**Background**

University laboratories and prosthetics researchers mount hands on robot arms to study grasping. Many such hands keep their drives in the forearm, where these customers have no room. They need a left, five-finger robotic hand of human size that is self-contained: everything that moves, controls and senses it lies beyond the wrist face. We expect to sell 30 a year. It is a premium instrument; cost matters less than function and repair.

**Goals**

- Thumb, index and middle finger move independently; ring and little finger may move together. The thumb also swings across the palm.
- Fingers wrap objects of unknown shape, and one blocked finger does not stop its neighbour.
- A free finger shuts in 1.2 s or less.
- The hooked fingers lift 5 kg, and hold it without power.
- Thumb against the side of the index: at least 6 N.
- The hand reports how hard the thumb and at least two fingers pull.
- Wearing parts of the digits can be changed with hand tools, without breaking a glued joint.

**Constraints**

- With straight fingers and without the thumb: at most 240 mm long, 125 mm wide and 55 mm thick. Mass at most 800 g.
- No damage from 10 N on every fingertip's pad at once, or from 15 N sideways on the thumb's tip.
- The arm's adapter has a central M8 screw that enters up to 10 mm, and two 3 mm dowels, 34 mm apart and 5 mm long, on a line 4.5 mm to the palm side of the screw.
- The arm supplies 9 V, 5 A at most, and a 5 V serial link.
- Use is indoors and dry.
- The maker is a small robotics firm with machining, printing and assembly of its own. Outside suppliers offer casting, moulding, sheet metal, springs, gears, heat treatment, grinding, coating and circuit boards.

---

**Five motors in a palm**

The first question is how many motors the palm can hold. One motor at each joint would give full control, but a 3 W gearmotor of 13 mm diameter is 50.6 mm long, and a human-sized first link is about 35 mm. Eleven of them at 38 g would also take 418 g of my 800 g. The brief asks for five independent movements, so I use five motors: thumb, index, middle, the ring and little pair, and the thumb's swing.

Each digit has two joints. A bar linkage would drive both, but in a fixed ratio, so a finger that met an object with its first link would stop there. One tendon over two free pulleys lets the outer joint go on, and the digit wraps what it meets. Torsion springs open it again.

The links are 35 mm from axle to axle, with 52 mm more to the tip. The tendon acts at 6.1 mm at the knuckle and 3.2 mm at the outer joint. Their ratio is 0.52. A push on the pad, 42 mm beyond the outer joint, has levers in the ratio 42/77 = 0.55 on a straight finger. The push therefore holds the outer joint open, and a pinch does not fold it, so long as it lands at least 39 mm beyond that joint; a nearer push does.

**What the tendon must bear**

With 10 N on the pad, the outer joint asks 10 × 42/3.2 = 131 N of tendon, plus up to 7 N for its springs. I set the limit at 180 N. Steel rope wants a pulley of 15 to 25 rope diameters, and the outer pulley's root is only 5.8 mm, or 9.7 times a 0.6 mm tendon. I choose a heat-set HMPE braid, which is content with about 8. It breaks at about 600 N, and a stopper knot keeps half of that. Every knot is set with 200 N, which also proves it.

**Pulling, and then holding without power**

A drum of 5 mm radius would need 250 N mm for 50 N of pull. The 14:1 gearhead gives 36 N mm at the rated 0.6 A, so the drum needs another 7:1 and a brake. A lead screw M4 × 0.7 does both jobs: its lead angle is 3.6 degrees, below the friction angle of about 6, so it locks itself. I pay in efficiency, since it takes about 0.5 N mm for each newton. Through a 34:26 spur pair, the slider pulls 50 N at rated current and 95 N at the 1.1 A peak.

Shutting a digit takes 15.7 mm of tendon. At 15,000 rpm the slider makes 250/14 × 34/26 × 0.7 = 16.3 mm/s, so it shuts in just under a second.

For the 5 kg, each of three finger drives bears 16.3 N at the middle of the first links, at a lever of at most 19 mm: 0.31 N m. The index drive gives about 0.25 N m rated and 0.49 N m at its peak. The lift is thus made above the rating, for a moment, and the screw holds it without current. A thrust ball bearing takes the pull, up to 360 N where two tendons share a slider. That slider draws the ring and little tendons through a compression spring each, so that either finger can lag by 2.5 mm.

The thumb is the hard case. Its sheath turns by nearly 320 degrees on the way out, and at a friction of 0.08 only about 64% of the pull arrives. At 1.1 A the key grip is (61 − 3) × 3.2/42 = 4.4 N, which is too little. I let this motor have 1.8 A for 0.3 s while the others rest: 157 N at the slider, about 101 N at the thumb, and 7 N at the pad. The screw then keeps the squeeze.

**The swing of the thumb**

The thumb turns on an axis that leans 35 degrees. A fifth motor standing beside the others would be only 35 degrees from this shaft, too near parallel for a worm, and would need a bevel pair as well. Lying across the top of the palm, it drives the shaft directly through an 18:1 worm and a helical wheel. The thumb's own weight asks about 0.02 N m, and the drive gives 0.1.

Strength decides the sizes. A push of 15 N at 113 mm from the axis is 1.7 N m, or 270 N round a wheel of 6.24 mm pitch radius. Worm and wheel are case-hardened 16MnCr5. The worm runs in two bronze bearings that take its thrust, so the gearhead gives only torque. The shaft is hardened stainless, in three bronze bushes, one of them beyond the wheel.

**Structure and covers at thirty a year**

No metal die pays at this volume. The palm frame is milled from 7075: it carries four fingers and the thumb's top bush on two necks, which a strap makes 4.4 mm thick. The drive frame, wrist plate and thumb carrier are milled from 6061. The drive frame's channels guide the bronze sliders, with corner radii that a small cutter can make.

Base forks, first links and end forks are milled from 7075, one pattern for all five digits. Pulleys and bushes are turned from bronze, axles from hardened stainless. The fingertips are silicone, cast round printed resin cores. The shells are printed PA12, painted, with 1.8 mm walls; injection tools would never be repaid. Three ribs with feet carry the grasp from the palm shell to the frames. Rubber pads are pressed in simple moulds.

Gearmotors with encoders, bearings, screws, magnets and connectors are bought.

**Sensing and wiring**

The tendons run in PTFE-lined wound sheaths, bent no tighter than about 7 mm radius. Each sheath ends on a small cantilever, so the tendon's pull bends it. Those of thumb, index, middle and ring carry gauges. Magnets trip a Hall switch at each end of every drive's travel.

One control board lies behind the drives. Only the five motors share a plug, with one pin-out, so a mix-up only swaps two motors. The wrist socket sits in the wrist face, beside the M8 thread.

**Putting it together, and taking it apart**

Digits, sliders with their tendons, and lead screws are built first. Sliders, lead screws, motors, gears and sensor beams go into the drive frame in that order, and the wrist plate closes it. Fingers and opposition drive go on the palm frame, which is then dowelled and screwed to the drive frame. Then the sheaths are laid and the tendons threaded and knotted, and boards and covers follow.

A tendon is replaced by cutting its outer knot, taking off the palm shell and the switch board, and drawing the inner stop from the slider after one set screw. No bonded joint is opened: the set screw has only low-strength thread locker. Thumb and little finger come off at their knuckle axles. The axles of the other three meet a neighbour before they are out, so those fingers come off with their bases, and only once the opposition motor is out.

**Against the brief**

- Independent movements and wrapping: met, though thumb base and end joint cannot both shut fully, because the tip lands on the palm.
- Blocked neighbour: met, except between ring and little finger. There the free one goes on by 2.5 mm of tendon, about 14 degrees at the knuckle, and then stops: missed. One tendon must serve both fingers, running round a free pulley on their slider in place of the two springs, so that either can shut alone. Room for the pulley beside the lead screw has to be worked out, and may cost a thicker palm.
- Shutting time: met, 0.96 s, and at most 1.12 s for ring and little finger with their springs' stroke. That last figure is close to the limit and needs 15,000 rpm from a motor that draws two fingers, so the speed is to be measured before release.
- 5 kg: met by calculation at peak current with the load at the middle of the first links, then held unpowered; beyond a lever of about 30 mm the index drive cannot lift its share. I estimate 160 MPa in the necks, to be tested.
- Key grip: met by calculation, about 7 N; the sheath's friction, on which this rests, is to be tested.
- Pull sensing: met for the pull in the palm, on thumb and three fingers, at 9.5 microstrain a newton. Only about 64% of it arrives at the thumb, so the readings must still be calibrated against the force at the pad.
- Repair: met, but slow for index, middle and ring. Bonded fingertips and bushes could only be changed with the link or base that carries them. So an M1.6 cross screw, reached through the rubber of the tip's flank, holds each core on its end fork. With 10 N on the pad it bears 10 × 30/6.7 = 45 N, or 18 MPa on the resin; 15 N across the thumb's tip presses the core's socket with about 17 MPa. The bushes are a light press fit without compound, 0.01 mm over their seats. By calculation about 80 N draws one out, with pliers on its collar. Pressing narrows their thin bores by about 0.006 mm, out of 0.04 mm of play on the axle; that fit is to be tested.
- Size: met, about 214 × 113 × 46 mm; the width runs from the thumb's mound to the little fingertip.
- Mass: met. The budget is 640 g, and my tally of the pieces is nearer 690 g.
- 10 N on every pad: the tendons are within their limit. The necks have an estimated 330 MPa at 13 N a pad, so this is to be tested.
- 15 N across the thumb: mesh, wheel pin and shaft bear it by calculation. The mesh has under 3,300 MPa, where 4,000 would dent it; the pin takes 680 N of its 1,580 in double shear; the shaft has about 300 MPa at the pin's hole, and yields above 1,000. The carrier's set screw is to be tested, since its 2 mm point reaches only 1 mm to each side of centre and so sees about 1,700 N. If it gives way, a cross pin must replace it. There is no slip clutch.
- Wrist interface: met, with a blind M8 thread 10 mm deep and dowel holes 5.5 mm deep.
- Supply: met, with 2.8 A for the motors at rated currents. All five at their peaks could ask 5.9 A, so the control board lets three at most reach 1.1 A at once and holds the others to their rated currents. That is 3 × 1.1 + 0.6 + 0.41 = 4.3 A, and 0.2 A more for the electronics. The serial link is met too: it comes in by the same lead, to controllers that run on 5 V.
- Indoor use: met. The joints have no seals, so the hand must stay dry.

The model that follows still has the miss between ring and little finger, and I will not release the hand for making until it is mended and tried.

design.py (build123d, millimetres) builds the pieces and their assembly, and ends with product, the parts list, where each made piece names the folder of its shop programs. Its other words: bodies: what moves as one, the first standing still; joins: how the copies of a body hold; joints: a tree, each at 0 in the pose drawn; flexible: thin and springy; couples: gears, screws, belts and cables; springs: their two ends; cables: drawn only; order: each copy with the way it comes from, and how far; show: about six seconds of the product at work; stands: false if it is held, hung or bolted down; mounted: what a wall, door or bench holds; part_of: the larger machine; carries: the load of its use; yearly: how many are made in a year; spec: the ratings, loads, sizes and flows of such a product; drives: what moves each axis; tools: tool points with their payload. Part 1 of 4:

FILE: design.py
"""Self-contained five-finger tendon hand, left: eleven joints, five motors, drives and controllers in the palm.

The origin is in the wrist face; z runs to the fingertips, x to the little finger, and the palm faces -y.
A digit's pieces stand on their axle: x along the axle, y to the back of the finger, z to its tip.
"""

from collections import namedtuple
from functools import cache
from math import acos, asin, atan, atan2, cos, degrees, exp, hypot, pi, radians, sin, tan

from build123d import *


LEAD_IN = 0.3  # chamfer on bores and on the ends that enter them

# ---- Digits: five of one pattern
DIGIT_W, DIGIT_D = 14, 16  # across the flanks; the round of back and front
LINK_L = 35  # axle to axle
KNUCKLE_TRAVEL, JOINT_TRAVEL, JOINT_OPEN = 90, 110, -5
SLOT_W, INNER_W, REAR_SLOT_W, FORK_W = 3, 5.8, 6.2, 11  # pulley slot; over the inner cheeks; room for them; between the outer cheeks
NOSE_R, SHELL_Y = 3, 4.2  # outer cheek round the axle; inner face of the shells that cover the springs
LEG_SLOT_W, LEG_WALL_Y = 3.2, 4.1  # flank slots for the springs' fixed legs
AXLE_D, AXLE_PLAY, AXLE_HEAD_D, AXLE_HEAD_H, AXLE_L, AXLE_CENTRE_D = 2.5, 0.04, 4, 0.5, 15.4, 1.2  # hardened: the tendon at its limit bends it with 310 MPa
CLIP_GROOVE_D, CLIP_T, CLIP_D, CLIP_AT = 1.5, 0.4, 4, 14.1
PULLEY_W, GROOVE_W, KNUCKLE_RIM_D, JOINT_RIM_D = 2.8, 1.6, 13.4, 10
# The tendon is a heat-set braid of HMPE (Dyneema SK99) that breaks at 600 N and stretches 0.5% at 100 N. It asks a pulley of 8 diameters
TENDON_D, TENDON_BORE, SHEATH_D = 0.6, 0.8, 1.6  # in a wound sheath that is lined with PTFE
KNOT_D, KNOT_L, KNOT_BORE = 2, 1.5, 0.7  # a stopper knot at each end, set with 200 N and its tail melted to a bead, draws into a cone; it keeps half of the braid's strength, 300 N
# To the middle of the tendon. Their ratio, 0.52, is under that of the pad's two levers, 0.55 on a straight finger, so a pinch does not fold the outer joint
KNUCKLE_PITCH_R, JOINT_PITCH_R = 6.1, 3.2
BUSH_D, BUSH_W, BUSH_SEAT_D, BUSH_SEAT_L, BUSH_PRESS, GLUE_GAP = 5.8, 2.45, 3.5, 1.3, 0.01, 0.02  # its collar carries the spring, and gives pliers a hold to draw it out
COIL_R, FIXED_LEG, MOVING_LEG, SPRING_INSET, COIL_GAP = 3.8, 9, 8.5, 0.27, 0.01
Winding = namedtuple("Winding", "wire coils preload")
# The knuckle's pair bends from 1.75 to 3.9 N of tendon and lifts 1.5 times the digit's weight; the outer pair from 2 to 6.9 N. Shut, the music wire has 1370 and 1300 MPa of its 2500,
# and the coils are 2.40 and 2.42 long: shorter than the bush's collar, in a room of 2.6
KNUCKLE_SPRING, JOINT_SPRING = Winding(0.45, 4, 75), Winding(0.45, 4, 45)

BASE_D, BASE_H, FLANGE_T, FLANGE_BACK, FLANGE_CORNER = 18.4, 13, 2, 7.5, 3
BASE_CHEEK_R, BASE_TAPER, BASE_SLOT_Z, BASE_SHOULDER_Z, BASE_LEG_Z = 9, 20, -7.2, -4.3, -10.8
TENON_D, TENON_W, TENON_H, TENON_PLAY, SEAT_SCREW_GRIP = 8, 4.4, 1, 0.15, 3.7  # the play covers two milled widths of +-0.07
FERRULE_D, FERRULE_L, FERRULE_NOSE_D, FERRULE_NOSE_L, FERRULE_NOTCH = 2.8, 3.4, 2, 2, 3.2
LINK_TAIL, LINK_BODY_FROM, LINK_BODY_TO, LINK_CHEEK_R, LINK_SLOT_Z, LINK_LEG_Z = 6.5, 10.5, 30.5, 7, 27.5, 24
LINK_BORE_D, LINK_BORE_Y = 8, -2.5  # the tendon's way
FORK_WEB_Z, FORK_TOP, FORK_SLOT_Z, FORK_TAIL = 10.6, 12, 7.7, 4.45
TONGUE_D, TONGUE_W, TONGUE_H, TONGUE_PLAY = 6, 4.4, 7, 0.05  # the core's printed socket is fitted to it
TIP_SCREW_Z, TIP_SCREW_GRIP, TIP_SCREW_WAY_D = 3.5, 1.6, 3.2  # a cross screw M1.6 holds the core on the tongue; it has low-strength thread locker, and a pin in the mould keeps its way open
TENDON_END_Z, SLEEVE_D, SLEEVE_L, SLEEVE_MOUTH, SLEEVE_SINK, TENDON_TAIL = 10, 2, 1, 1.6, 0.9, 1.5  # the tendon comes out of the end fork's back, and is knotted and trimmed there
# Sections of the rubber tip and of its core: height over the end fork, half width, front, back
FLESH = [(0, 7.8, -8.1, 8.1), (6, 7.6, -7.1, 7.1), (12, 7.4, -6.1, 6), (18, 7.4, -5.6, 5.6), (22.7, 7.6, -6.8, 5), (27, 7.7, -8.9, 3.2), (31, 7.2, -10.5, 1.1),
         (34.7, 6.3, -11.1, -0.8), (37.6, 4.8, -10.6, -2.6), (39.5, 3.1, -9.4, -4.1), (40.3, 1.5, -8, -5.6)]
CORE = [(0, 5.6, -6.2, 6.7), (6, 5.1, -4.9, 5.1), (12, 4.7, -3.8, 3.8), (18, 4.5, -3.3, 3.3), (23.7, 4.4, -4.4, 2.3), (29, 4.2, -6.7, -1.3), (33.5, 3.3, -8.1, -3.7),
        (36.2, 1.8, -7.8, -5.4)]
CORE_KEY_D, CORE_KEYS = 2.4, [(0, 13), (-1.1, 24)]  # y and z of two holes that the rubber runs through
CREASE_Z, WRINKLES = 20, [(5.55, 20.4), (5.4, 22)]  # y and z on the back
NAIL_SEAT = Plane(origin=(0, -3.1, 34.5), x_dir=(-1, 0, 0), z_dir=(0, cos(radians(25)), sin(radians(25))))
NAIL_W, NAIL_L, NAIL_T, NAIL_CROWN_R, NAIL_PEG_D, NAIL_PEG_L, NAIL_PEG_AT = 10, 13.4, 2.2, 8, 2, 2, -1.5

# Knuckle centre and lean of each finger; how far each digit stands bent
FINGERS = {"index": ((-29, -5, 120.5), -7.5), "middle": ((-7, -3, 126), 0), "ring": ((14.5, -1.5, 121), 10), "little": ((34.3, -1, 112.5), 11)}
FINGER_BEND, THUMB_BEND, THUMB_SWUNG, THUMB_TRAVEL = 12, 18, 10, 90
THUMB_CENTRE, THUMB_LEAN = (-41, -7, 57.3), 35  # the opposition axis, at the middle of the mound's window
THUMB_REACH, THUMB_OFFSET, THUMB_DROP = 26, 4.2, -1.6  # its base axle: out from that axis, beside it, along it

# ---- Covers. Outlines are x, z and the corner's radius
WALL, EDGE_R, MOUND_EDGE_R, LIP, COVER_PLAY, SEAM_GAP = 1.8, 2.5, 3.5, 1.5, 0.25, 0.2
WRIST_PROUD = 0.3  # the mounting screw clamps the metal face, not the shells
PALM_OUTLINE = [(-24, WRIST_PROUD, 5), (25, WRIST_PROUD, 5), (43.5, 11, 6), (43.5, 99.3, 3), (26, 103, 1.5), (24.8, 108, 3), (6.8, 111.2, 1.5), (4.6, 115.3, 3), (-17, 115.3, 3), (-19.6, 110.8, 1.5),
                (-39.3, 107, 3), (-35.5, 86, 20), (-34, 34, 4), (-44, 17, 6)]
MOUND_OUTLINE = [(-58.3, 51.5, 5), (-30, 26, 4.5), (-10, 60, 4.5), (-29.5, 94, 4.5)]
PALM_Y, PALM_TILT, SEAM_Y, SEAM_TILT = -15, 5, 10, 3
BACK_Y, BACK_R, BACK_CROWN_Z, MOUND_BACK_Y = 23, 450, 42, 19.5  # one dome
THUMB_WINDOW_W, THUMB_WINDOW_IN = 20.4, 1.5
SIDE_WINDOW_Y, SIDE_WINDOW_Z, SIDE_TAB_Z = (-3.4, 8), (76.5, 95), 81
WRIST_FACE_L, WRIST_FACE_W, WRIST_Y = 41, 15.6, 5
PALM_SCREWS = [(-8.6, -13, 102.8), (0, -17.3, 11.2)]  # under the head
PALM_BOSS_Y = [-11, -12.9]
BACK_SCREWS = [(37, 16.4, 84), (-27.8, 16.4, 93.6)]
RECESS_D, BOSS_D = 5.4, 7.4
PAD_SINK, PAD_EDGE, PAD_BLEND, DIMPLE_R, DIMPLE_DEPTH = 0.7, 0.8, 0.6, 1.3, 0.6
# Behind the pads the palm keeps its full wall, and hands a grasp on to the frames by three ribs and their feet, past the switch board
PALM_BACKING = [(-26, 16), (24, 16), (24, 66.5), (40.5, 66.5), (40.5, 96.5), (24, 100), (-11.3, 100), (-11.3, 80), (-26, 80)]
RIB_W, RIB_Y, RIB_FROM, RIB_TO, FOOT_D, FOOT_Z, FOOT_GAP = 1.6, -10.3, 18, (80, 102, 98.5), 3, (28, 44, 59.5), 0.1
UPPER_PAD = [(-34.3, 103, 1), (-19.4, 106.2, 2), (-15.8, 110.8, 3), (0.8, 110.8, 3), (3.8, 106.5, 2), (19.3, 103.6, 3), (22, 99, 2), (39.6, 95.2, 1), (39.6, 65.5, 4), (24.4, 41.3, 3),
             (-30.9, 84, 4)]
MOUND_PAD = [(-26.2, 78.6, 1.5), (-6.6, 62.8, 3), (-31.6, 34.4, 0.8), (-39.6, 41.3, 1), (-29, 55.2, 3), (-37, 66.6, 3)]
LOWER_PAD = [(-6.6, 62, 0.8), (21.8, 40.4, 3), (21.8, 4.5, 1), (-22.4, 4.5, 2), (-38.2, 18.4, 1.5), (-31.4, 27.6, 5), (-31.4, 34, 1)]
LOWER_DOME, MOUND_DOME = (-3, 27, 6.5, 150), (-15, 57, 5, 125)  # crown x, z, height; radius
UPPER_SWELLS = [(-26, 99, 1.3, 7), (-7.5, 105, 1.4, 7), (13, 100, 0.7, 6), (31, 91, 0.7, 6)]  # under the fingers: x, z, height, spread
UPPER_DIMPLES = [(-30.7, 100.6), (-20.3, 102.7), (-12.7, 107), (-2.2, 107.2), (6, 102.7), (17, 100.5), (26.3, 95.1), (36.6, 92.4), (-23.5, 92.7), (9.8, 92.5), (29.3, 84.7)]
MOUND_DIMPLES = [(-23, 67.6), (-13.4, 62), (-23, 56.4)]
LOWER_DIMPLES = [(18, 36.6), (8.2, 31), (5.3, 29.5), (18, 25.3), (18, 22.3), (-4.7, 24), (5.3, 18.2), (8.2, 16.8), (18, 11)]
PANEL_T, PANEL_OUTLINE = 1.3, [(24.2, 0.8), (24.2, 38.6, 4), (43, 65.5), (50, 65.5), (50, 0.8)]
INSERT_T, INSERT_W, INSERT_L = 1, 16.4, {"index": 19, "middle": 27, "ring": 20, "little": 15}
BADGE_D, BADGE_T = 10.5, 0.5

# ---- Bending drives: gearmotor 14:1, spur pair 34:26, greased lead screw M4 x 0.7; a free digit shuts, by 15.7 mm of tendon, in a second at 15,000 rpm
DRIVES = ["index", "middle", "thumb", "ring"]  # each under its finger; the thumb's stands far enough off for its sheath to turn in a wide arc
DRIVE_PITCH, FIRST_DRIVE_X, SCREW_Y = 16, -18.5, -4.5
MODULE, GEAR_TEETH, PINION_TEETH, BACKLASH, TOOTH_W, HUB_L, HUB_D, GEAR_Z = 0.4, 34, 26, 0.04, 2.4, 3.2, 6.6, 12.9  # the flanks have 270 MPa at the peak current, the thumb's 345
MOTOR_D, GEARHEAD_L, MOTOR_L, PILOT_D, PILOT_L, SHAFT_D, SHAFT_L, SHAFT_FLAT, SHAFT_FLAT_FROM, SHAFT_INSIDE, MOTOR_BOLT_R = 13, 19, 50.6, 6, 1.5, 3, 10.2, 1.2, 3, 3.5, 5
ENCODER_D, ENCODER_L, OUTLET_AT, OUTLET_W = 12.4, 2.2, 6.6, 6.4  # the cap on the motor's tail, drawn out to the ribbon's outlet
FRAME_X, FRAME_FRONT, FRAME_BOTTOM, FRAME_TOP, FRAME_STEP_X = (-30, 41), -9, 20, 65.5, -27.6
CHANNEL_W, CHANNEL_Z, CHANNEL_FLOOR, BAY_FLOOR, MOTOR_Z, CHEEK_W, CHEEK_Y, CHEEK_Z = 14.8, (25, 61.5), -1.2, 0.3, 23.5, 4.5, 6, 46
FLOOR_WINDOW_W = 8
LEG_SCREW_Z, LEG_DOWEL_Z, POST_X, POST_Y, POST_D = (49, 59), 54, (-10.5, 21.5), (-6.3, 15.7), 4.8
Bearing = namedtuple("Bearing", "bore d width flange_d flange_t ring_d")
MF74, F683, MF74_SINK = Bearing(4, 7, 2.5, 8.2, 0.6, 5.1), Bearing(3, 7, 3, 8.1, 0.8, 4.7), 0.8  # they bear the screw sideways
THRUST_D, THRUST_H, THRUST_WASHER_T = 10, 4, 1.15  # thrust ball bearing F4-10M, 900 N at rest: it takes all the pull, 360 N when two tendons are at their limit
SEAT_PRESS = 0.01  # bearing seats are reamed under size
DOWEL_D, DOWEL_L, DOWEL_PLAY = 2, 10, 0.02  # a slip fit in both frames, which does not strain the narrow legs; low-strength retaining compound keeps each in its leg
PUNCH_D, PUNCH_OUT = 1.5, 0.65  # a hole from the front meets each dowel, to drive it out with a punch of 1 mm
SCREW_D, LEAD, COLLAR_D, COLLAR_T = 4, 0.7, 7, 0.7
# The channel's walls take the moment of the tendon beside the screw; the slider's thread is tapped 0.15 over size, and bears only along the screw
SLIDER_W, SLIDER_L, SLIDER_FRONT, SLIDER_GAP, POCKET_X, POCKET_D, POCKET_ROOF = 14.7, 14, -2.9, 1.5, 4.65, 3.5, 1
SLIDER_BEVEL, SLIDER_BEVEL_ANGLE = 0.7, 30  # across, and to the flank: the corners clear the channel's radii, so the slider has room beyond each switch
MAGNET_D, MAGNET_T, MAGNET_X = 2, 1, 2.4
HALL_LEAD, TENDON_STRETCH = 1.8, 1.2  # a switch trips so far before the magnet faces it; spare stroke for a loaded tendon
COUPLED, COUPLING_STROKE = ("ring", "little"), 2.5  # each can lag the other so far
COUPLING_D, COUPLING_WIRE, COUPLING_COILS, COUPLING_FREE, COUPLING_L, STOP_D, STOP_L = 3.3, 0.5, 8, 9.4, 8, 3.2, 2.5  # gives way only above 5 N, when its finger is blocked or all but shut
CUP_D = KNOT_D + 0.2  # the knot's room in the stop
KEEPER_D, KEEPER_L = 1.6, 5  # a set screw across each pocket keeps the stop in, and a coupling spring preloaded; it has low-strength thread locker, and comes out for a new tendon
# 9.5 microstrain a newton under the gauges, 1700 at the tendon's limit. The square foot sits in a pocket, which keeps the tip over the tendon's hole
BEAM_ROOT_X, BEAM_ROOT_Y, BEAM_W, BEAM_FOOT, BEAM_T, BEAM_SINK, BEAM_CORNER, BEAM_PLAY = 7.6, 2, 4, 1, 3, 1, 0.8, 0.02
GAUGE_L, GAUGE_W, GAUGE_T = 1.6, 2.6, 0.3
ADJUSTER_L, ADJUSTER_PLAIN, ADJUSTER_HEAD_D, ADJUSTER_HEAD_L, ADJUSTER_FLATS, ADJUSTER_FLAT_Z, SHEATH_SEAT = 5.4, 1.1, 3.6, 2.8, 3, 1.3, 2  # takes up 1 mm of slack
WRIST_PLATE_Z, LUG_W, LUG_T, PINION_ROOM_D = (7.4, 10.4), 6.4, 2.6, 7.4
WRIST_THREAD, WRIST_THREAD_L, WRIST_BOSS_D, WRIST_BOSS_TOP, WRIST_FLOOR_T = 8, 10, 11, 12.6, 0.7  # M8 mounting thread, blind: the screw may enter 10, and cannot reach the gears
WRIST_PIN_D, WRIST_PIN_X, WRIST_PIN_Y, WRIST_PIN_DEPTH = 3, 17, 0.5, 5.5  # 3 H7 for two ISO 2338 dowels of the arm's adapter, which clock the hand and take its roll
SOCKET_X, SOCKET_D, SOCKET_L, SOCKET_SINK, SOCKET_LEAD_Z, BOOT_W = 11.5, 8, 7, 0.3, 4.8, 3.9  # it goes in wired: its boot slides into an open slot, and clocks it

# ---- Opposition drive: gearmotor 14:1, self-locking worm 18:1; places on the thumb's axis count from the window's middle
# A push of 17 N across the thumb's tip, 113 mm from the axis, is 1.9 N m: 350 N along the worm and 130 N across it. Worm and wheel are case-hardened and greased; they touch at a point,
# with 3300 MPa at rest under that push (4000 dent them) and 1250 at the rated torque. Each is borne on both sides of the mesh, and the gearhead gives only torque
WORM_MODULE, WHEEL_TEETH, WORM_PITCH_D, WORM_L, WORM_BACKLASH = 0.6, 18, 7, 9.2, 0.06  # the backlash comes off the wheel, and allows 0.08 in the centre distance
WORM_COLLAR_D, WORM_COLLAR_L, JOURNAL_D, JOURNAL_L, JOURNAL_PLAY, WORM_END_PLAY = 5.4, 1.1, 4.5, (2.6, 3.5), 0.03, 0.03
WORM_FLOAT = 0.05  # its D-hole has so much room all round the motor's shaft
WHEEL_W, WHEEL_HUB_D, WHEEL_PIN_D, WHEEL_GAP, WORM_TURN = 4, 8, 1.5, 0.2, -61  # the worm is turned so far to stand in mesh
THRUST_RING_D, THRUST_RING_L, THRUST_SPIGOT_L = 6.8, 0.8, 1.9
CAP_PLUG_D, CAP_T, CAP_BOLT_R, CAP_TURN, CAP_FLANGE, ACCESS_D = 8.5, 1.5, 6.4, -30, [(10.5, 0, 2), (0, 6.4, 5), (-10.5, 0, 2), (0, -6.4, 5)], 3.3
CROSS_MOTOR_X, CROSS_MOTOR_Z, MOTOR_WALL_T, WALL_FRONT, WALL_BELOW = -9.8, 88.5, 3.5, 5.2, 7.2
THUMB_SHAFT_D, THUMB_SHAFT_PLAY, THUMB_FLAT, LOWER_LUG, UPPER_LUG, TOP_LUG_END, LUG_R, SHEATH_GUIDE_Y = 5, 0.03, 2, (-11.6, -8.6), (9.5, 12.5), 47.5, 4.7, 13.5
THUMB_BUSH_D, THUMB_BUSH_L, THUMB_FLANGE_D, THUMB_FLANGE_T, CARRIER_FLOAT = 7, 3, 8.2, 0.5, 0.04  # the carrier is faced to run between the flanges
DRUM_R, NECK_W, NECK, NECK_ROOT_R, CARRIER_SET_AT, THUMB_MAGNET_AT = 8.9, 7.4, (-7, 3.8), 10.8, 5.5, 6
DRUM = (LOWER_LUG[1] + THUMB_FLANGE_T + CARRIER_FLOAT / 2, UPPER_LUG[0] - THUMB_FLANGE_T - CARRIER_FLOAT / 2)
DRUM_NOTCH = [(-12, -5.5), (-4.6, 2.6, 1.3), (-12, 4.6)]  # in the drum's front, beside the neck
SHAFT_TURN = -60  # the carrier's set screw and the wheel's pin look to the palm side, where a tool reaches them in the built hand
HALL_REACH = 13  # degrees: a switch trips so far before its magnet faces it
PLATE_Y, PLATE_LOW_Z, BAR_Z, BAR_END_Z, LEDGE_X = (9.5, 12.4), 92, 99, 95.6, (2.8, 6.4)
STRAP_T, STRAP_Z, STRAP_X = 1.5, (63, 96), 24  # the plate's two necks carry all four fingers: a strap thickens the back of each, clear of the board
SEAT_FRONT, SEAT_GROOVE_DEPTH, SEAT_POCKET_W, SEAT_POCKET_BACK = 4.9, 1.9, 8.4, 2.5
INDEX_SEAT_END, RING_SEAT_END = -16.6, 2.4  # x of the steps up to the middle finger's seat

# ---- Boards
BOARD_Y, BOARD_T, BOARD_Z, BOARD_SCREW_Z, BOARD_NOTCH_X = 14.4, 1, (26, 76), (31, 73), -25
STRIP_T, STRIP_X, STRIP_Z, STRIP_SCREW_X, STRIP_SCREW_Z = 0.8, (-24, 34.5), (FRAME_BOTTOM, FRAME_TOP), (-13.2, 8.6), (22.5, 63.5)
THUMB_STRIP_Y, THUMB_STRIP_X, THUMB_STRIP_Z, THUMB_STRIP_SCREWS = 11.8, (-3, 7), (-8.2, 8.2), [(4.6, -2), (4.6, 3)]  # 6.5 from the lugs, for the drill's and the tap's chuck
THUMB_LEAD_HOLES, WIRE_HOLE_D = [(-1.9, 1.4 * k - 2.1) for k in range(4)], 0.5
Header = namedtuple("Header", "pins x z turn")  # side entry; turn 0: the mouth looks to the fingers
# Only the five motors share a plug, and these have one pin-out
HEADERS = {"index": Header(6, -20.5, 72.6, 0), "gauges": Header(7, -10, 72.6, 0), "middle": Header(6, 0.5, 72.6, 0), "thumb": Header(6, 10.5, 72.6, 0), "opposition": Header(6, 20.5, 72.6, 0),
           "ring": Header(6, 30.5, 72.6, 0), "sliders": Header(10, -21.6, 44, -90), "carrier": Header(4, -21.6, 60, -90), "supply": Header(6, 8, 29.6, 180)}
STRIP_HEADER = Header(10, -19.5, 43, -90)

# ---- Frames of reference
PALM_FACE = Plane(origin=(0, PALM_Y, 0), x_dir=(cos(radians(PALM_TILT)), sin(radians(PALM_TILT)), 0), z_dir=(sin(radians(PALM_TILT)), -cos(radians(PALM_TILT)), 0))
SEAM = Plane(origin=(0, SEAM_Y, 0), x_dir=(cos(radians(SEAM_TILT)), sin(radians(SEAM_TILT)), 0), z_dir=(sin(radians(SEAM_TILT)), -cos(radians(SEAM_TILT)), 0))
THUMB_AXIS = Pos(*THUMB_CENTRE) * Rot(0, THUMB_LEAN, 0)  # z along the opposition axis, x into the palm
CARRIER = THUMB_AXIS * Rot(0, 0, THUMB_SWUNG)
THUMB_ON_CARRIER = Location(Plane(origin=(-THUMB_REACH, THUMB_OFFSET, THUMB_DROP), x_dir=(0, 1, 0), z_dir=(-1, 0, 0)))
DIGITS = ["thumb", *FINGERS]
BEND = {name: THUMB_BEND if name == "thumb" else FINGER_BEND for name in DIGITS}
JOINT_BEND = {name: JOINT_OPEN + BEND[name] * JOINT_TRAVEL / KNUCKLE_TRAVEL for name in DIGITS}
BASE = {"thumb": CARRIER * THUMB_ON_CARRIER, **{name: Pos(*at) * Rot(0, lean, 0) for name, (at, lean) in FINGERS.items()}}
LINK = {name: BASE[name] * Rot(BEND[name], 0, 0) for name in DIGITS}
FORK = {name: LINK[name] * Pos(0, 0, LINK_L) * Rot(JOINT_BEND[name], 0, 0) for name in DIGITS}
TIP = {name: FORK[name] * Pos(0, 0, FORK_TOP) for name in DIGITS}
ON_FLOOR = (Align.CENTER, Align.CENTER, Align.MIN)
PITCH = {1.6: 0.35, 2: 0.4, 2.5: 0.45, 3: 0.5, 4: 0.7, 8: 1.25}  # ISO coarse threads
X, Y, Z = Vector(1, 0, 0), Vector(0, 1, 0), Vector(0, 0, 1)


def point(place, x=0, y=0, z=0):
    return (place * Pos(x, y, z)).position


def way(place, x, y, z):
    return (point(place, x, y, z) - point(place)).normalized()


def across(y):
    """A plane for x-z outlines; they are extruded toward the palm side."""
    return Plane.XZ.offset(-y)


def outline(corners):
    """The face inside corners (u, v) or (u, v, radius)."""
    with BuildSketch() as sketch:
        with BuildLine():
            Polyline(*[c[:2] for c in corners], close=True)
        make_face()
        for u, v, r in (c for c in corners if len(c) > 2):
            fillet(sketch.vertices().sort_by_distance((u, v, 0))[0], r)
    return sketch.sketch


def block(x, y, z):
    """A box between (low, high) on each axis."""
    return Solid.make_box(x[1] - x[0], y[1] - y[0], z[1] - z[0], Plane(origin=(x[0], y[0], z[0])))


def both(half):
    return (-half, half)


# A hole: its mouth, its direction, diameter and depth. tap: length of thread; blind holes end in the drill's point unless flat; sunk ones have a lead-in; ream: sized by a reamer, or down to a flat floor by the boring head
Drilling = namedtuple("Drilling", "at along d depth tap ream blind flat sunk", defaults=(0, False, False, False, False))


def seat(at, along, d, depth):
    """A reamed hole with a lead-in at each end."""
    return [Drilling(at, along, d, depth, ream=True, sunk=True), Drilling(Vector(at) + along * depth, -along, d, 0, sunk=True)]


def drilled(holes):
    """The room that these holes take; threads are plain, at the major diameter."""
    rooms = []
    for hole in holes:
        axis = Plane(origin=hole.at, z_dir=hole.along)
        core = hole.d - PITCH[hole.d] if hole.tap else hole.d
        room = Solid.make_cylinder(core / 2, hole.depth or LEAD_IN, axis)
        if hole.sunk:
            room = room.fuse(Solid.make_cone(hole.d / 2 + LEAD_IN, hole.d / 2 - LEAD_IN, 2 * LEAD_IN, axis))
        if hole.tap:
            room = room.fuse(Solid.make_cylinder(hole.d / 2, hole.tap, axis))
        if hole.blind and not hole.flat:
            room = room.fuse(Solid.make_cone(core / 2, 0, core / 2 / tan(radians(59)), axis.offset(hole.depth)))
        rooms.append(room.clean())
    return rooms


def turned(profile):
    """The solid of revolution about z of (diameter, z) corners."""
    with BuildPart() as part:
        revolve(Plane.XZ * outline([(d / 2, z) for d, z in profile]), Axis.Z)
    return part.part


# ---- Digits
TAPER = radians(BASE_TAPER)
SIDE_SEAT = Plane(origin=(0, BASE_CHEEK_R * cos(TAPER) - KNUCKLE_PITCH_R * sin(TAPER), -BASE_CHEEK_R * sin(TAPER) - KNUCKLE_PITCH_R * cos(TAPER)), z_dir=(0, -cos(TAPER), sin(TAPER)))
FRONT_SEAT = Plane(origin=(0, -KNUCKLE_PITCH_R, FLANGE_T - BASE_H))  # a finger's sheath comes from below, the thumb's from behind
BASE_HOLES = [*seat((INNER_W / 2, 0, 0), -X, BUSH_SEAT_D, INNER_W),
              Drilling((0, 0, -BASE_H - TENON_H), Z, 2.5, BASE_H + TENON_H + BASE_SLOT_Z, tap=BASE_H + TENON_H + BASE_SLOT_Z),
              Drilling(FRONT_SEAT.origin, Z, FERRULE_NOSE_D, BASE_H - FLANGE_T + BASE_SLOT_Z),
              Drilling(SIDE_SEAT.origin, SIDE_SEAT.z_dir, FERRULE_NOSE_D, 5, blind=True)]
AXLE_HOLE = Drilling((DIGIT_W / 2, 0, 0), -X, AXLE_D, DIGIT_W, ream=True, sunk=True)
PULLEY_BORE, BUSH_MOUTH = seat((0, 0, PULLEY_W), -Z, AXLE_D, PULLEY_W), Drilling((0, 0, BUSH_W), -Z, AXLE_D, 0, sunk=True)
LINK_HOLES = [AXLE_HOLE, *seat((INNER_W / 2, 0, LINK_L), -X, BUSH_SEAT_D, INNER_W),
              Drilling((0, LINK_BORE_Y, LINK_BODY_FROM - 3), Z, LINK_BORE_D, LINK_SLOT_Z - LINK_BODY_FROM + 3.5, blind=True, flat=True)]
# The tendon runs straight from its pulley to the knot: the angle between that line and the digit's
TENDON_EXIT = atan2(DIGIT_D / 2, TENDON_END_Z) + asin(JOINT_PITCH_R / hypot(DIGIT_D / 2, TENDON_END_Z))
SLEEVE_SEAT = Plane(origin=(0, DIGIT_D / 2, TENDON_END_Z), x_dir=X, z_dir=(0, sin(TENDON_EXIT), cos(TENDON_EXIT))).offset(-SLEEVE_SINK)
TIP_SCREW_AT = (TONGUE_W / 2 + TIP_SCREW_GRIP, 0, TIP_SCREW_Z)  # under its head, from the end fork's top
TIP_HOLES = [Drilling(TIP_SCREW_AT, X, TIP_SCREW_WAY_D, DIGIT_W / 2), Drilling(TIP_SCREW_AT, -X, 1.8, TIP_SCREW_GRIP + 0.3)]
FORK_HOLES = [AXLE_HOLE, Drilling((TONGUE_W / 2, 0, FORK_TOP + TIP_SCREW_Z), -X, 1.6, TONGUE_W, tap=TONGUE_W), Drilling(SLEEVE_SEAT.offset(2).origin, -SLEEVE_SEAT.z_dir, SLEEVE_D + 0.1, 2, blind=True), Drilling(SLEEVE_SEAT.origin, -SLEEVE_SEAT.z_dir, TENDON_BORE, 4.5)]


def cut_flanks(sketch, inside, outside=DIGIT_D):
    """A y-z outline drawn through both flanks, from x = +-inside outward."""
    return [Solid.extrude(Plane.YZ.offset(side * inside) * face, side * (outside - inside) * X) for side in (1, -1) for face in sketch.faces()]


def leg_slot(z_end, z_open):
    """The slot in which a spring's fixed leg lies."""
    y0, y1, r = LEG_WALL_Y - LEG_SLOT_W, LEG_WALL_Y, LEG_SLOT_W / 2 - 0.1
    return outline([(y0, z_open), (y0, z_end, r), (y1, z_end, r), (y1, z_open)])


def make_base_fork():
    top, flange_top, half = BASE_CHEEK_R, FLANGE_T - BASE_H, DIGIT_W / 2
    tangent = (top * cos(TAPER), -top * sin(TAPER))
    heel = (tangent[0] + (flange_top - tangent[1]) * tan(TAPER), flange_top)
    with BuildPart() as base:
        with BuildSketch(Plane.YZ):  # cheeks, round about the axle
            with BuildLine():
                ThreePointArc((-top, 0), (0, top), tangent)
                Polyline(tangent, heel, (-top, flange_top), (-top, 0))
            make_face()
        extrude(amount=half, both=True)
        Cylinder(BASE_D / 2, 4 * top, mode=Mode.INTERSECT)
        stop_z = -LINK_TAIL - 0.05
        add(cut_flanks(outline([(-top - 1, top + 1), (-top - 1, BASE_SHOULDER_Z), (LEG_WALL_Y - LEG_SLOT_W, BASE_SHOULDER_Z), (LEG_WALL_Y - LEG_SLOT_W, stop_z), (top + 1, stop_z), (top + 1, top + 1)]), INNER_W / 2), mode=Mode.SUBTRACT)
        add(cut_flanks(leg_slot(BASE_LEG_Z, 0), INNER_W / 2), mode=Mode.SUBTRACT)
        add(block(both(SLOT_W / 2), both(top + 1), (BASE_SLOT_Z, top + 1)), mode=Mode.SUBTRACT)
        front = -top
        with BuildSketch(Plane.XY.offset(-BASE_H)):  # flange, notched for the sheath
            Polygon((-half, front + FLANGE_CORNER), (FLANGE_CORNER - half, front), (half - FLANGE_CORNER, front), (half, front + FLANGE_CORNER), (half, FLANGE_BACK - FLANGE_CORNER),
                    (half - FLANGE_CORNER, FLANGE_BACK), (FLANGE_CORNER - half, FLANGE_BACK), (-half, FLANGE_BACK - FLANGE_CORNER), align=None)
            Circle(BASE_D / 2, mode=Mode.INTERSECT)
            with Locations((0, -KNUCKLE_PITCH_R - 2)):
                SlotCenterToCenter(4, FERRULE_NOTCH, rotation=90, mode=Mode.SUBTRACT)
        extrude(amount=FLANGE_T)
        with BuildSketch(Plane.XY.offset(-BASE_H)):  # tenon that locates and clocks it
            Circle(TENON_D / 2)
            Rectangle(TENON_W, TENON_D, mode=Mode.INTERSECT)
        extrude(amount=-TENON_H)
        add(drilled(BASE_HOLES), mode=Mode.SUBTRACT)
    return base.part


def make_first_link():
    r, half, top = DIGIT_D / 2, DIGIT_W / 2, LINK_L + LINK_CHEEK_R
    with BuildPart() as link:
        with BuildSketch(Plane.YZ):
            add(outline([(r + 1, -LINK_TAIL), (3.9, -LINK_TAIL), (2, -NOSE_R, 1.6), (-NOSE_R, -NOSE_R, NOSE_R), (-NOSE_R, LINK_BODY_FROM - 2, 2), (-6, LINK_BODY_FROM), (-r - 1, LINK_BODY_FROM),
                         (-r - 1, LINK_BODY_TO), (-LINK_CHEEK_R, LINK_BODY_TO + 2), (-LINK_CHEEK_R, LINK_L), (LINK_CHEEK_R, LINK_L), (LINK_CHEEK_R, LINK_BODY_TO + 2), (r + 1, LINK_BODY_TO)]))
            with Locations((0, LINK_L)):
                Circle(LINK_CHEEK_R)
        extrude(amount=half, both=True)
        Cylinder(r, 2 * top + 2, mode=Mode.INTERSECT)
        shoulder = outline([(-r - 1, top + 1), (-r - 1, LINK_BODY_TO - 1.6), (-2, LINK_BODY_TO), (r + 1, LINK_BODY_TO), (r + 1, top + 1)])
        add(cut_flanks(shoulder, INNER_W / 2), mode=Mode.SUBTRACT)
        add(cut_flanks(leg_slot(LINK_LEG_Z, LINK_L), INNER_W / 2), mode=Mode.SUBTRACT)
        add(block(both(SLOT_W / 2), both(r + 1), (LINK_SLOT_Z, top + 1)), mode=Mode.SUBTRACT)
        for width, floor in ((FORK_W, SHELL_Y), (REAR_SLOT_W, r + 1)):  # the knuckle's fork, and the slot through its back
            w = width / 2
            extrude(across(floor) * outline([(-w, -LINK_TAIL - 1), (w, -LINK_TAIL - 1), (w, LINK_BODY_FROM, 1.4), (-w, LINK_BODY_FROM, 1.4)]), amount=floor + r + 1, dir=-Y, mode=Mode.SUBTRACT)
        add(drilled(LINK_HOLES), mode=Mode.SUBTRACT)
    return link.part


def make_end_fork():
    r, half, lean = DIGIT_D / 2, DIGIT_W / 2, radians(JOINT_OPEN)
    stop = [(y * cos(lean) - FORK_TAIL * sin(lean), -y * sin(lean) - FORK_TAIL * cos(lean)) for y in (r + 1, 3.6)]  # flat on the link's shoulder when open
    with BuildPart() as fork:
        extrude(Plane.YZ * outline([*stop, (2, -NOSE_R, 1.6), (-NOSE_R, -NOSE_R, NOSE_R), (-NOSE_R, 2), (-4.4, FORK_WEB_Z, 2.5), (-r - 1, FORK_WEB_Z), (-r - 1, FORK_TOP), (r + 1, FORK_TOP)]), amount=half, both=True)
        Cylinder(r, 4 * FORK_TOP, mode=Mode.INTERSECT)
        for width, floor, end in ((FORK_W, SHELL_Y, FORK_WEB_Z), (REAR_SLOT_W, r + 1, FORK_SLOT_Z)):
            w = width / 2
            extrude(across(floor) * outline([(-w, -r), (w, -r), (w, end, 1.4), (-w, end, 1.4)]), amount=floor + r + 1, dir=-Y, mode=Mode.SUBTRACT)
        with BuildSketch(Plane.XY.offset(FORK_TOP)):  # tongue for the tip's core
            Circle(TONGUE_D / 2)
            Rectangle(TONGUE_W, TONGUE_D, mode=Mode.INTERSECT)
        extrude(amount=TONGUE_H)
        add(drilled(FORK_HOLES), mode=Mode.SUBTRACT)
    return fork.part


def lofted(rows):
    with BuildPart() as body:
        for z, half, front, back in rows:
            with BuildSketch(Plane.XY.offset(z)):
                with Locations((0, (front + back) / 2)):
                    Ellipse(half, (back - front) / 2)
        loft()
    return body.part


def nail_outline(play=0):
    with BuildSketch() as oval:
        SlotOverall(NAIL_L + 2 * play, NAIL_W + 2 * play, rotation=90)
    return oval.sketch


@cache
def tip_bone():
    """The core's outside: a bone with a boss that reaches the nail's seat."""
    with BuildPart() as bone:
        add(lofted(CORE))
        with BuildSketch(NAIL_SEAT):
            with Locations((0, NAIL_PEG_AT)):
                Circle(NAIL_PEG_D / 2 + 1.1)
        extrude(amount=-3)
        with BuildSketch(Plane.YZ):
            with Locations(*CORE_KEYS):
                Circle(CORE_KEY_D / 2)
        extrude(amount=DIGIT_W / 2, both=True, mode=Mode.SUBTRACT)
    return bone.part


def make_tip_core():
    with BuildPart() as core:
        add(tip_bone())
        with BuildSketch():
            Circle(TONGUE_D / 2 + TONGUE_PLAY)
            with Locations((-TONGUE_PLAY, 0)):  # the screw draws the core against the tongue's flank
                Rectangle(TONGUE_W + 2 * TONGUE_PLAY, 2 * TONGUE_D, mode=Mode.INTERSECT)
        extrude(amount=TONGUE_H + 0.3, mode=Mode.SUBTRACT)
        add(drilled(TIP_HOLES), mode=Mode.SUBTRACT)
        with BuildSketch(NAIL_SEAT):
            with Locations((0, NAIL_PEG_AT)):
                Circle(NAIL_PEG_D / 2 + 0.1)
        extrude(amount=-NAIL_PEG_L - 0.2, mode=Mode.SUBTRACT)
    return core.part


@cache
def tip_skin():
    """The rubber's outside, with the crease on its pad side, two wrinkles on its back and the nail's bed."""
    with BuildPart() as skin:
        add(lofted(FLESH))
        with Locations(Pos(0, 2.7, CREASE_Z + 1) * Rot(8, 0, 0)):
            Torus(8.9, 0.85, mode=Mode.SUBTRACT)
        with Locations(*[(0, y - 10.85, z) for y, z in WRINKLES]):
            Torus(11, 0.45, mode=Mode.SUBTRACT)
        extrude(NAIL_SEAT * nail_outline(0.1), amount=2 * NAIL_T, dir=NAIL_SEAT.z_dir, mode=Mode.SUBTRACT)
    return skin.part


def make_tip_flesh():
    with BuildPart() as flesh:
        add(tip_skin())
        add(tip_bone(), mode=Mode.SUBTRACT)
        add(drilled(TIP_HOLES[:1]), mode=Mode.SUBTRACT)
    return flesh.part


def make_nail():
    with BuildPart() as nail:
        extrude(nail_outline(), amount=NAIL_T, dir=Z)
        with Locations((0, 0, NAIL_T - NAIL_CROWN_R - 0.05)):
            Cylinder(NAIL_CROWN_R, 2 * NAIL_L, rotation=(90, 0, -90), mode=Mode.INTERSECT)
        with Locations((0, NAIL_PEG_AT, -NAIL_PEG_L)):
            Cylinder(NAIL_PEG_D / 2, NAIL_PEG_L, align=ON_FLOOR)
    return nail.part


def pulley(pitch_r, rim):
    root, flange = 2 * pitch_r - TENDON_D, (PULLEY_W - GROOVE_W) / 2
    with BuildPart() as wheel:
        add(turned([(0, 0), (rim, 0), (rim, flange), (root, flange), (root, flange + GROOVE_W), (rim, flange + GROOVE_W), (rim, PULLEY_W), (0, PULLEY_W)]))
        add(drilled(PULLEY_BORE), mode=Mode.SUBTRACT)
    return wheel.part


def make_knuckle_pulley():
    return pulley(KNUCKLE_PITCH_R, KNUCKLE_RIM_D)


def make_joint_pulley():
    return pulley(JOINT_PITCH_R, JOINT_RIM_D)


def make_joint_bush():
    """Its shoulder is at z = 0; the collar's chamfer leads the outer link on."""
    d = BUSH_SEAT_D + BUSH_PRESS
    with BuildPart() as bush:
        add(turned([(AXLE_D, -BUSH_SEAT_L), (d - 0.2, -BUSH_SEAT_L), (d, 0.25 - BUSH_SEAT_L), (d, 0), (BUSH_D, 0), (BUSH_D, BUSH_W - LEAD_IN), (BUSH_D - 2 * LEAD_IN, BUSH_W), (AXLE_D, BUSH_W)]))
        add(drilled([BUSH_MOUTH]), mode=Mode.SUBTRACT)
    return bush.part


def make_axle():
    """Its head's bearing face is at z = 0."""
    d, groove_to = AXLE_D - AXLE_PLAY, CLIP_AT + CLIP_T + 0.1
    with BuildPart() as axle:
        add(turned([(0, -AXLE_HEAD_H), (AXLE_HEAD_D, -AXLE_HEAD_H), (AXLE_HEAD_D, 0), (d, 0), (d, CLIP_AT), (CLIP_GROOVE_D, CLIP_AT), (CLIP_GROOVE_D, groove_to), (d, groove_to),
                    (d, AXLE_L - 0.3), (d - 0.6, AXLE_L), (AXLE_CENTRE_D, AXLE_L), (0, AXLE_L - AXLE_CENTRE_D / 2)]))
    return axle.part


def leg_splay(wall, length, wire):
    """The angle by which a leg stands out from the finger's line when its tip bears on a wall."""
    return degrees(asin((wall - wire / 2) / hypot(COIL_R, length)) - atan(COIL_R / length))


Coil = namedtuple("Coil", "start heading toward angle pitch end")


def coil(winding, bend):
    """A return spring as it sits: its fixed leg's tip, that leg's heading, the way to the axle, the angle wound, the pitch and the other tip."""
    fixed, pitch = radians(leg_splay(LEG_WALL_Y, FIXED_LEG, winding.wire)), winding.wire + COIL_GAP
    angle = 360 * winding.coils + bend - degrees(fixed) - leg_splay(SHELL_Y, MOVING_LEG, winding.wire)
    heading, toward, last = Vector(0, -sin(fixed), cos(fixed)), Vector(0, -cos(fixed), -sin(fixed)), fixed + radians(angle)
    end = Vector(pitch * angle / 360, COIL_R * cos(last) - MOVING_LEG * sin(last), COIL_R * sin(last) + MOVING_LEG * cos(last))
    return Coil(-toward * COIL_R - heading * FIXED_LEG, heading, toward, angle, pitch, end)


def return_spring(winding, bend):
    path = coil(winding, bend)
    with BuildPart() as spring:
        turns = Plane(origin=(0, 0, 0), x_dir=-path.toward, z_dir=X) * Edge.make_helix(path.pitch, path.pitch * path.angle / 360, COIL_R)
        wire = Face(Wire.make_circle(winding.wire / 2, Plane(origin=turns @ 0, z_dir=turns % 0)))
        coils = Solid.sweep(wire, turns, is_frenet=True)
        first, last = (coils.faces().filter_by(GeomType.PLANE).sort_by_distance(turns @ end)[0] for end in (0, 1))
        add([coils, Solid.extrude(first, path.start - turns @ 0), Solid.extrude(last, path.end - turns @ 1)], clean=False)
    return spring.part


def make_knuckle_spring():
    return return_spring(KNUCKLE_SPRING, BEND["index"])


def make_joint_spring():
    return return_spring(JOINT_SPRING, JOINT_BEND["index"])


def make_thumb_base_spring():
    return return_spring(KNUCKLE_SPRING, BEND["thumb"])


def make_thumb_joint_spring():
    return return_spring(JOINT_SPRING, JOINT_BEND["thumb"])


def make_sheath_ferrule():
    """Its shoulder is at z = 0 and its nose points up."""
    socket = SHEATH_D + 0.1
    with BuildPart() as ferrule:
        add(turned([(socket, -FERRULE_L), (FERRULE_D, -FERRULE_L), (FERRULE_D, 0), (FERRULE_NOSE_D - 0.05, 0), (FERRULE_NOSE_D - 0.05, FERRULE_NOSE_L), (TENDON_BORE, FERRULE_NOSE_L), (TENDON_BORE, -1), (socket, -1)]))
    return ferrule.part


def make_tendon_sleeve():
    """The outer knot's seat, with a mouth of 90 degrees; z = 0 on the end fork."""
    throat = SLEEVE_L - (SLEEVE_MOUTH - KNOT_BORE) / 2
    with BuildPart() as sleeve:
        add(turned([(KNOT_BORE, 0), (SLEEVE_D, 0), (SLEEVE_D, SLEEVE_L), (SLEEVE_MOUTH, SLEEVE_L), (KNOT_BORE, throat)]))
    return sleeve.part


# ---- Covers
SHEATH_EXIT = Drilling(point(THUMB_AXIS, 0, SHEATH_GUIDE_Y, -11), way(THUMB_AXIS, 0, 0, -1), 3.4, 8)
RIB_X = [FIRST_DRIVE_X + (k + 0.5) * DRIVE_PITCH for k in range(len(DRIVES) - 1)]  # over the walls between the sliders

FEET = [*[(x, FRAME_FRONT, z) for x in RIB_X for z in FOOT_Z], *[(x, FINGERS["little"][0][1] - SEAT_FRONT, z) for x, z in zip(RIB_X[1:], RIB_TO[1:])]]  # on the drive frame and the knuckle bar


def grown(corners, by):
    face = outline(corners).face()
    return Face(face.outer_wire().offset_2d(by)) if by else face


def palm_form(corners, out):
    """An outline between the flat palm side and the domed back, with round edges, grown by out."""
    with BuildPart() as palm:
        extrude(across(2 * BACK_Y) * grown(corners, out), amount=4 * BACK_Y, dir=-Y)
        split(bisect_by=PALM_FACE.offset(out), keep=Keep.BOTTOM)
        with Locations((0, BACK_Y - BACK_R, BACK_CROWN_Z)):
            Sphere(BACK_R + out, mode=Mode.INTERSECT)
        back, front = palm.faces().filter_by(GeomType.SPHERE)[0], palm.faces().sort_by(Axis.Y)[0]
        fillet(back.edges() + front.edges(), EDGE_R + out)
    return palm.part


@cache
def skin(out=0):
    """The palm's outer form with the thumb's mound, grown by out."""
    with BuildPart() as mound:
        extrude(across(MOUND_BACK_Y + out) * grown(MOUND_OUTLINE, out), amount=4 * BACK_Y, dir=-Y)
        split(bisect_by=PALM_FACE.offset(out), keep=Keep.BOTTOM)
        ends = mound.faces().sort_by(Axis.Y)
        fillet(ends[0].edges() + ends[-1].edges(), MOUND_EDGE_R + out)
        add(palm_form(PALM_OUTLINE, out))
    return mound.part


def rim(out, depth):
    """The palm's section at the seam, grown by out, from the seam to depth behind it."""
    with BuildPart() as slab:
        for corners in (PALM_OUTLINE, MOUND_OUTLINE):
            extrude(across(BACK_Y) * grown(corners, out), amount=BACK_Y, dir=-Y)
        split(bisect_by=SEAM.offset(0.5), keep=Keep.BOTTOM)
        split(bisect_by=SEAM.offset(-depth), keep=Keep.TOP)
    return slab.part


def back_tabs(play):
    """Where the back shell reaches forward over the seam: behind each finger and beside the side window."""
    behind = [BASE[name] * block(both(DIGIT_W / 2 + 0.25 + play), (FLANGE_BACK + 1 - play, 17), (-BASE_H - 0.6, 0)) for name in FINGERS]
    return [*behind, block((36, 50), (SIDE_WINDOW_Y[1] - play, 15), (SIDE_TAB_Z - play, SIDE_WINDOW_Z[1] - COVER_PLAY + play))]


def wrist_face(play):
    x, y0, y1 = WRIST_FACE_L / 2 + play, WRIST_Y - WRIST_FACE_W / 2 - play, WRIST_Y + WRIST_FACE_W / 2 + play
    return outline([(-x, y0, 1.5), (x, y0, 1.5), (x, y1, 1.5), (-x, y1, 1.5)])


@cache
def hollow():
    """Both shells as one; they are solid between the fingers."""
    (x0, z0), (x1, z1) = KNUCKLE_LINE[-1], KNUCKLE_LINE[0]
    with BuildPart() as over_bar:
        extrude(across(PLATE_Y[1]) * outline([*KNUCKLE_LINE, (x0 - 6, z0), (x0 - 6, 130), (x1 + 6, 130), (x1 + 6, z1)]), amount=2 * BACK_Y, dir=-Y)
    with BuildPart() as round_bar:
        extrude(across(BOARD_Y) * grown(KNUCKLE_BAR, COVER_PLAY + 0.05), amount=BOARD_Y - PALM_BOSS_Y[0], dir=-Y)
        split(bisect_by=PALM_FACE.offset(-WALL), keep=Keep.BOTTOM)
    with BuildPart() as shell:
        add(skin())
        add(skin(-WALL) - over_bar.part, mode=Mode.SUBTRACT)
        extrude(wrist_face(COVER_PLAY + 0.05), amount=WALL + WRIST_PROUD + 0.5, both=True, mode=Mode.SUBTRACT)
        add(round_bar.part, mode=Mode.SUBTRACT)
    return shell.part


def make_palm_shell():
    with BuildPart() as shell:
        add(hollow())
        add(SEAM.location * block(both(200), both(200), (0, 100)) + rim(-(WALL + COVER_PLAY) / 2, LIP), mode=Mode.INTERSECT)
        add(back_tabs(COVER_PLAY), mode=Mode.SUBTRACT)
        for name in FINGERS:
            w = DIGIT_W / 2 + 0.4
            add(BASE[name] * block(both(w), (-BASE_CHEEK_R - 0.5, 17), (-BASE_H - 0.6, 0)), mode=Mode.SUBTRACT)
            add(BASE[name] * block(both(w), (-20, 0), (-BASE_H - 0.2, 0)), mode=Mode.SUBTRACT)
        half = THUMB_WINDOW_W / 2
        window = outline([(THUMB_WINDOW_IN, -half, 4), (THUMB_WINDOW_IN, half, 4), (-20, half), (-20, -half)])
        extrude(THUMB_AXIS * (across(0) * window), amount=25, both=True, mode=Mode.SUBTRACT)
        (y0, y1), (z0, z1) = SIDE_WINDOW_Y, SIDE_WINDOW_Z
        extrude(Plane.YZ.offset(38) * outline([(y0, z0, 2), (y1 - 2, z0, 1), (y1 - 2, SIDE_TAB_Z), (y1, SIDE_TAB_Z), (y1, z1), (y0, z1, 3)]), amount=10, dir=X, mode=Mode.SUBTRACT)
        add([*drilled([SHEATH_EXIT]), THUMB_AXIS * block(both(SHEATH_EXIT.d / 2), (SHEATH_GUIDE_Y, SHEATH_GUIDE_Y + 5), (-19, -11))], mode=Mode.SUBTRACT)  # open to the seam
        extrude(PALM_FACE.offset(-WALL / 2) * outline(PALM_BACKING), amount=WALL / 2 + PAD_SINK + 0.05, dir=-PALM_FACE.z_dir)
        for x, end in zip(RIB_X, RIB_TO):
            inside = PALM_Y + x * tan(radians(PALM_TILT)) + WALL
            add(block((x - RIB_W / 2, x + RIB_W / 2), (inside - 0.3, RIB_Y), (RIB_FROM, end)))
            add(drilled([Drilling((x, inside - 0.3, z), Y, FOOT_D, y - FOOT_GAP - inside + 0.3) for at, y, z in FEET if at == x]))
        for corners in (UPPER_PAD, MOUND_PAD, LOWER_PAD):
            extrude(PALM_FACE * grown(corners, 0.2), amount=PAD_SINK + 0.05, dir=-PALM_FACE.z_dir, mode=Mode.SUBTRACT)
        for (x, y, z), end, d, top in zip(PALM_SCREWS, PALM_BOSS_Y, (BOSS_D, RECESS_D - 0.2), (-14.8, PALM_SCREWS[1][1])):
            add(drilled([Drilling((x, top, z), Y, d, end - top)]))
            add(drilled([Drilling((x, y, z), -Y, RECESS_D, 5), Drilling((x, y, z), Y, 2.4, 6)]), mode=Mode.SUBTRACT)
    return shell.part


def make_back_shell():
    with BuildPart() as shell:
        add(hollow())
        add(SEAM.location * block(both(200), both(200), (-100, -SEAM_GAP)) - rim(-(WALL - COVER_PLAY) / 2, LIP + COVER_PLAY) + back_tabs(0), mode=Mode.INTERSECT)
        add(drilled([SHEATH_EXIT]), mode=Mode.SUBTRACT)
        ring = HEADERS["ring"]
        add(block((ring.x - 5, ring.x + 5), (BOARD_Y, BOARD_Y + BOARD_T + 3.35), (ring.z - 3, ring.z + 5.5)), mode=Mode.SUBTRACT)  # room for the outermost plug
        for x, y, z in BACK_SCREWS:
            add(drilled([Drilling((x, BOARD_Y, z), Y, BOSS_D, 3.6)]))
            add(drilled([Drilling((x, y, z), Y, RECESS_D - 0.6, 6), Drilling((x, y, z), -Y, 2.4, 6)]), mode=Mode.SUBTRACT)
    return shell.part


def edge_panel(keep):
    edge = [*PALM_OUTLINE[:4], (PALM_OUTLINE[0][0], PALM_OUTLINE[3][1], 3)]
    with BuildPart() as panel:
        add(palm_form(edge, PANEL_T))
        extrude(across(0) * outline(PANEL_OUTLINE), amount=2 * BACK_Y, both=True, mode=Mode.INTERSECT)
        add(palm_form(edge, 0.05), mode=Mode.SUBTRACT)
        split(bisect_by=SEAM.offset(0 if keep == Keep.TOP else -SEAM_GAP), keep=keep)
    return panel.part


def make_palm_panel():
    return edge_panel(Keep.TOP)


def make_back_panel():
    return edge_panel(Keep.BOTTOM)


def knuckle_insert(name):
    """A shield-shaped cap over the back shell's rim, behind one finger."""
    w, top = INSERT_W / 2, FLANGE_T - BASE_H
    with BuildSketch() as shield:
        with Locations((0, top)):
            Ellipse(w, INSERT_L[name])
        with Locations((0, top + 3)):
            Rectangle(DIGIT_W + 0.4, 2 * INSERT_L[name], align=(Align.CENTER, Align.MIN), mode=Mode.SUBTRACT)
    with BuildPart() as insert:
        extrude(BASE[name] * (across(FLANGE_BACK + 1.2) * shield.sketch), amount=BACK_Y, dir=Y)
        add(skin(INSERT_T), mode=Mode.INTERSECT)
        split(bisect_by=SEAM.offset(-LIP), keep=Keep.BOTTOM)
        add(skin(0.05), mode=Mode.SUBTRACT)
        add(drilled([Drilling(at, Y, RECESS_D - 0.4, 8) for at in BACK_SCREWS]), mode=Mode.SUBTRACT)
    return insert.part


def make_index_insert():
    return knuckle_insert("index")


def make_middle_insert():
    return knuckle_insert("middle")


def make_ring_insert():
    return knuckle_insert("ring")


def make_little_insert():
    return knuckle_insert("little")


def pad(corners, height, dimples, screws=()):
    """A pad on the palm's face, z = 0; height(x, y) gives its top."""
    face = outline(corners)
    box = face.bounding_box()
    xs, ys = ([low - 3 + (high - low + 6) * k / 24 for k in range(25)] for low, high in ((box.min.X, box.max.X), (box.min.Y, box.max.Y)))
    top = Face.make_surface_from_array_of_points([[(x, y, height(x, y)) for x in xs] for y in ys], tol=0.02)
    with BuildPart() as cushion:
        extrude(Plane.XY.offset(-PAD_SINK) * face, amount=10, dir=Z)
        add(Solid.extrude(top, 12 * Z), mode=Mode.SUBTRACT)
        fillet(cushion.faces().filter_by(GeomType.BSPLINE)[0].edges(), PAD_BLEND)
        with Locations(*[(x, y, height(x, y) + DIMPLE_R - DIMPLE_DEPTH) for x, y in dimples]):
            Sphere(DIMPLE_R, mode=Mode.SUBTRACT)
        for x, y, z in screws:
            add(PALM_FACE.to_local_coords(drilled([Drilling((x, 0, z), -Y, RECESS_D + 0.2, 30)])[0]), mode=Mode.SUBTRACT)
    return cushion.part


def dome(crown, x, y):
    x0, y0, high, r = crown
    return high - ((x - x0) ** 2 + (y - y0) ** 2) / (2 * r)


def make_upper_pad():
    return pad(UPPER_PAD, lambda x, y: PAD_EDGE + sum(h * exp(-((x - x0) ** 2 + (y - y0) ** 2 / 2) / s ** 2) for x0, y0, h, s in UPPER_SWELLS), UPPER_DIMPLES, PALM_SCREWS[:1])


def make_mound_pad():
    return pad(MOUND_PAD, lambda x, y: dome(MOUND_DOME, x, y), MOUND_DIMPLES)


def make_lower_pad():
    return pad(LOWER_PAD, lambda x, y: dome(LOWER_DOME, x, y), LOWER_DIMPLES, PALM_SCREWS[1:])


def make_badge():
    with BuildPart() as badge:
        Cylinder(BADGE_D / 2, BADGE_T, align=ON_FLOOR)
    return badge.part


# ---- Bending drives
DRIVE_X = [FIRST_DRIVE_X + k * DRIVE_PITCH for k in range(len(DRIVES))]
MOTOR_Y = SCREW_Y + MODULE * (GEAR_TEETH + PINION_TEETH) / 2
CHEEK_X = [FRAME_X[0] + CHEEK_W / 2, FRAME_X[1] - CHEEK_W / 2]
TAKE_UP = radians(KNUCKLE_PITCH_R + JOINT_PITCH_R * JOINT_TRAVEL / KNUCKLE_TRAVEL)  # mm of tendon for a degree of the knuckle
ANCHOR = {name: (DRIVES.index("ring"), 1) if name == "little" else (DRIVES.index(name), -1) for name in DIGITS}  # each tendon's drive, and its side of the slider
TENDON_X = {name: DRIVE_X[k] + side * POCKET_X for name, (k, side) in ANCHOR.items()}
BEAM_ROOT = {name: (DRIVE_X[k] + side * BEAM_ROOT_X, BEAM_ROOT_Y, FRAME_TOP) for name, (k, side) in ANCHOR.items()}
BEAM_L, BEAM_TOP = hypot(BEAM_ROOT_X - POCKET_X, BEAM_ROOT_Y - SCREW_Y), BEAM_FOOT + BEAM_T
BEAMS = {name: Pos(*root) * Rot(0, 0, degrees(atan2(SCREW_Y - root[1], TENDON_X[name] - root[0]))) for name, root in BEAM_ROOT.items()}
SLIDER_OPEN_Z = CHANNEL_Z[1] - SLIDER_GAP
STROKE = {name: TAKE_UP * KNUCKLE_TRAVEL + TENDON_STRETCH + COUPLING_STROKE * (name in COUPLED) for name in DRIVES}
SWITCH_Z = {name: [SLIDER_OPEN_Z - SLIDER_L / 2 - way_down for way_down in (-HALL_LEAD, STROKE[name] + HALL_LEAD)] for name in DRIVES}
POSTS = [(x, y) for x in POST_X for y in POST_Y]
WALL_T, TOP_T = MOTOR_Z - FRAME_BOTTOM, FRAME_TOP - CHANNEL_Z[1]
MOTOR_CRADLES = [Drilling((x, MOTOR_Y, FRAME_TOP), -Z, MOTOR_D + 0.25, TOP_T + 3, flat=True) for x in DRIVE_X]
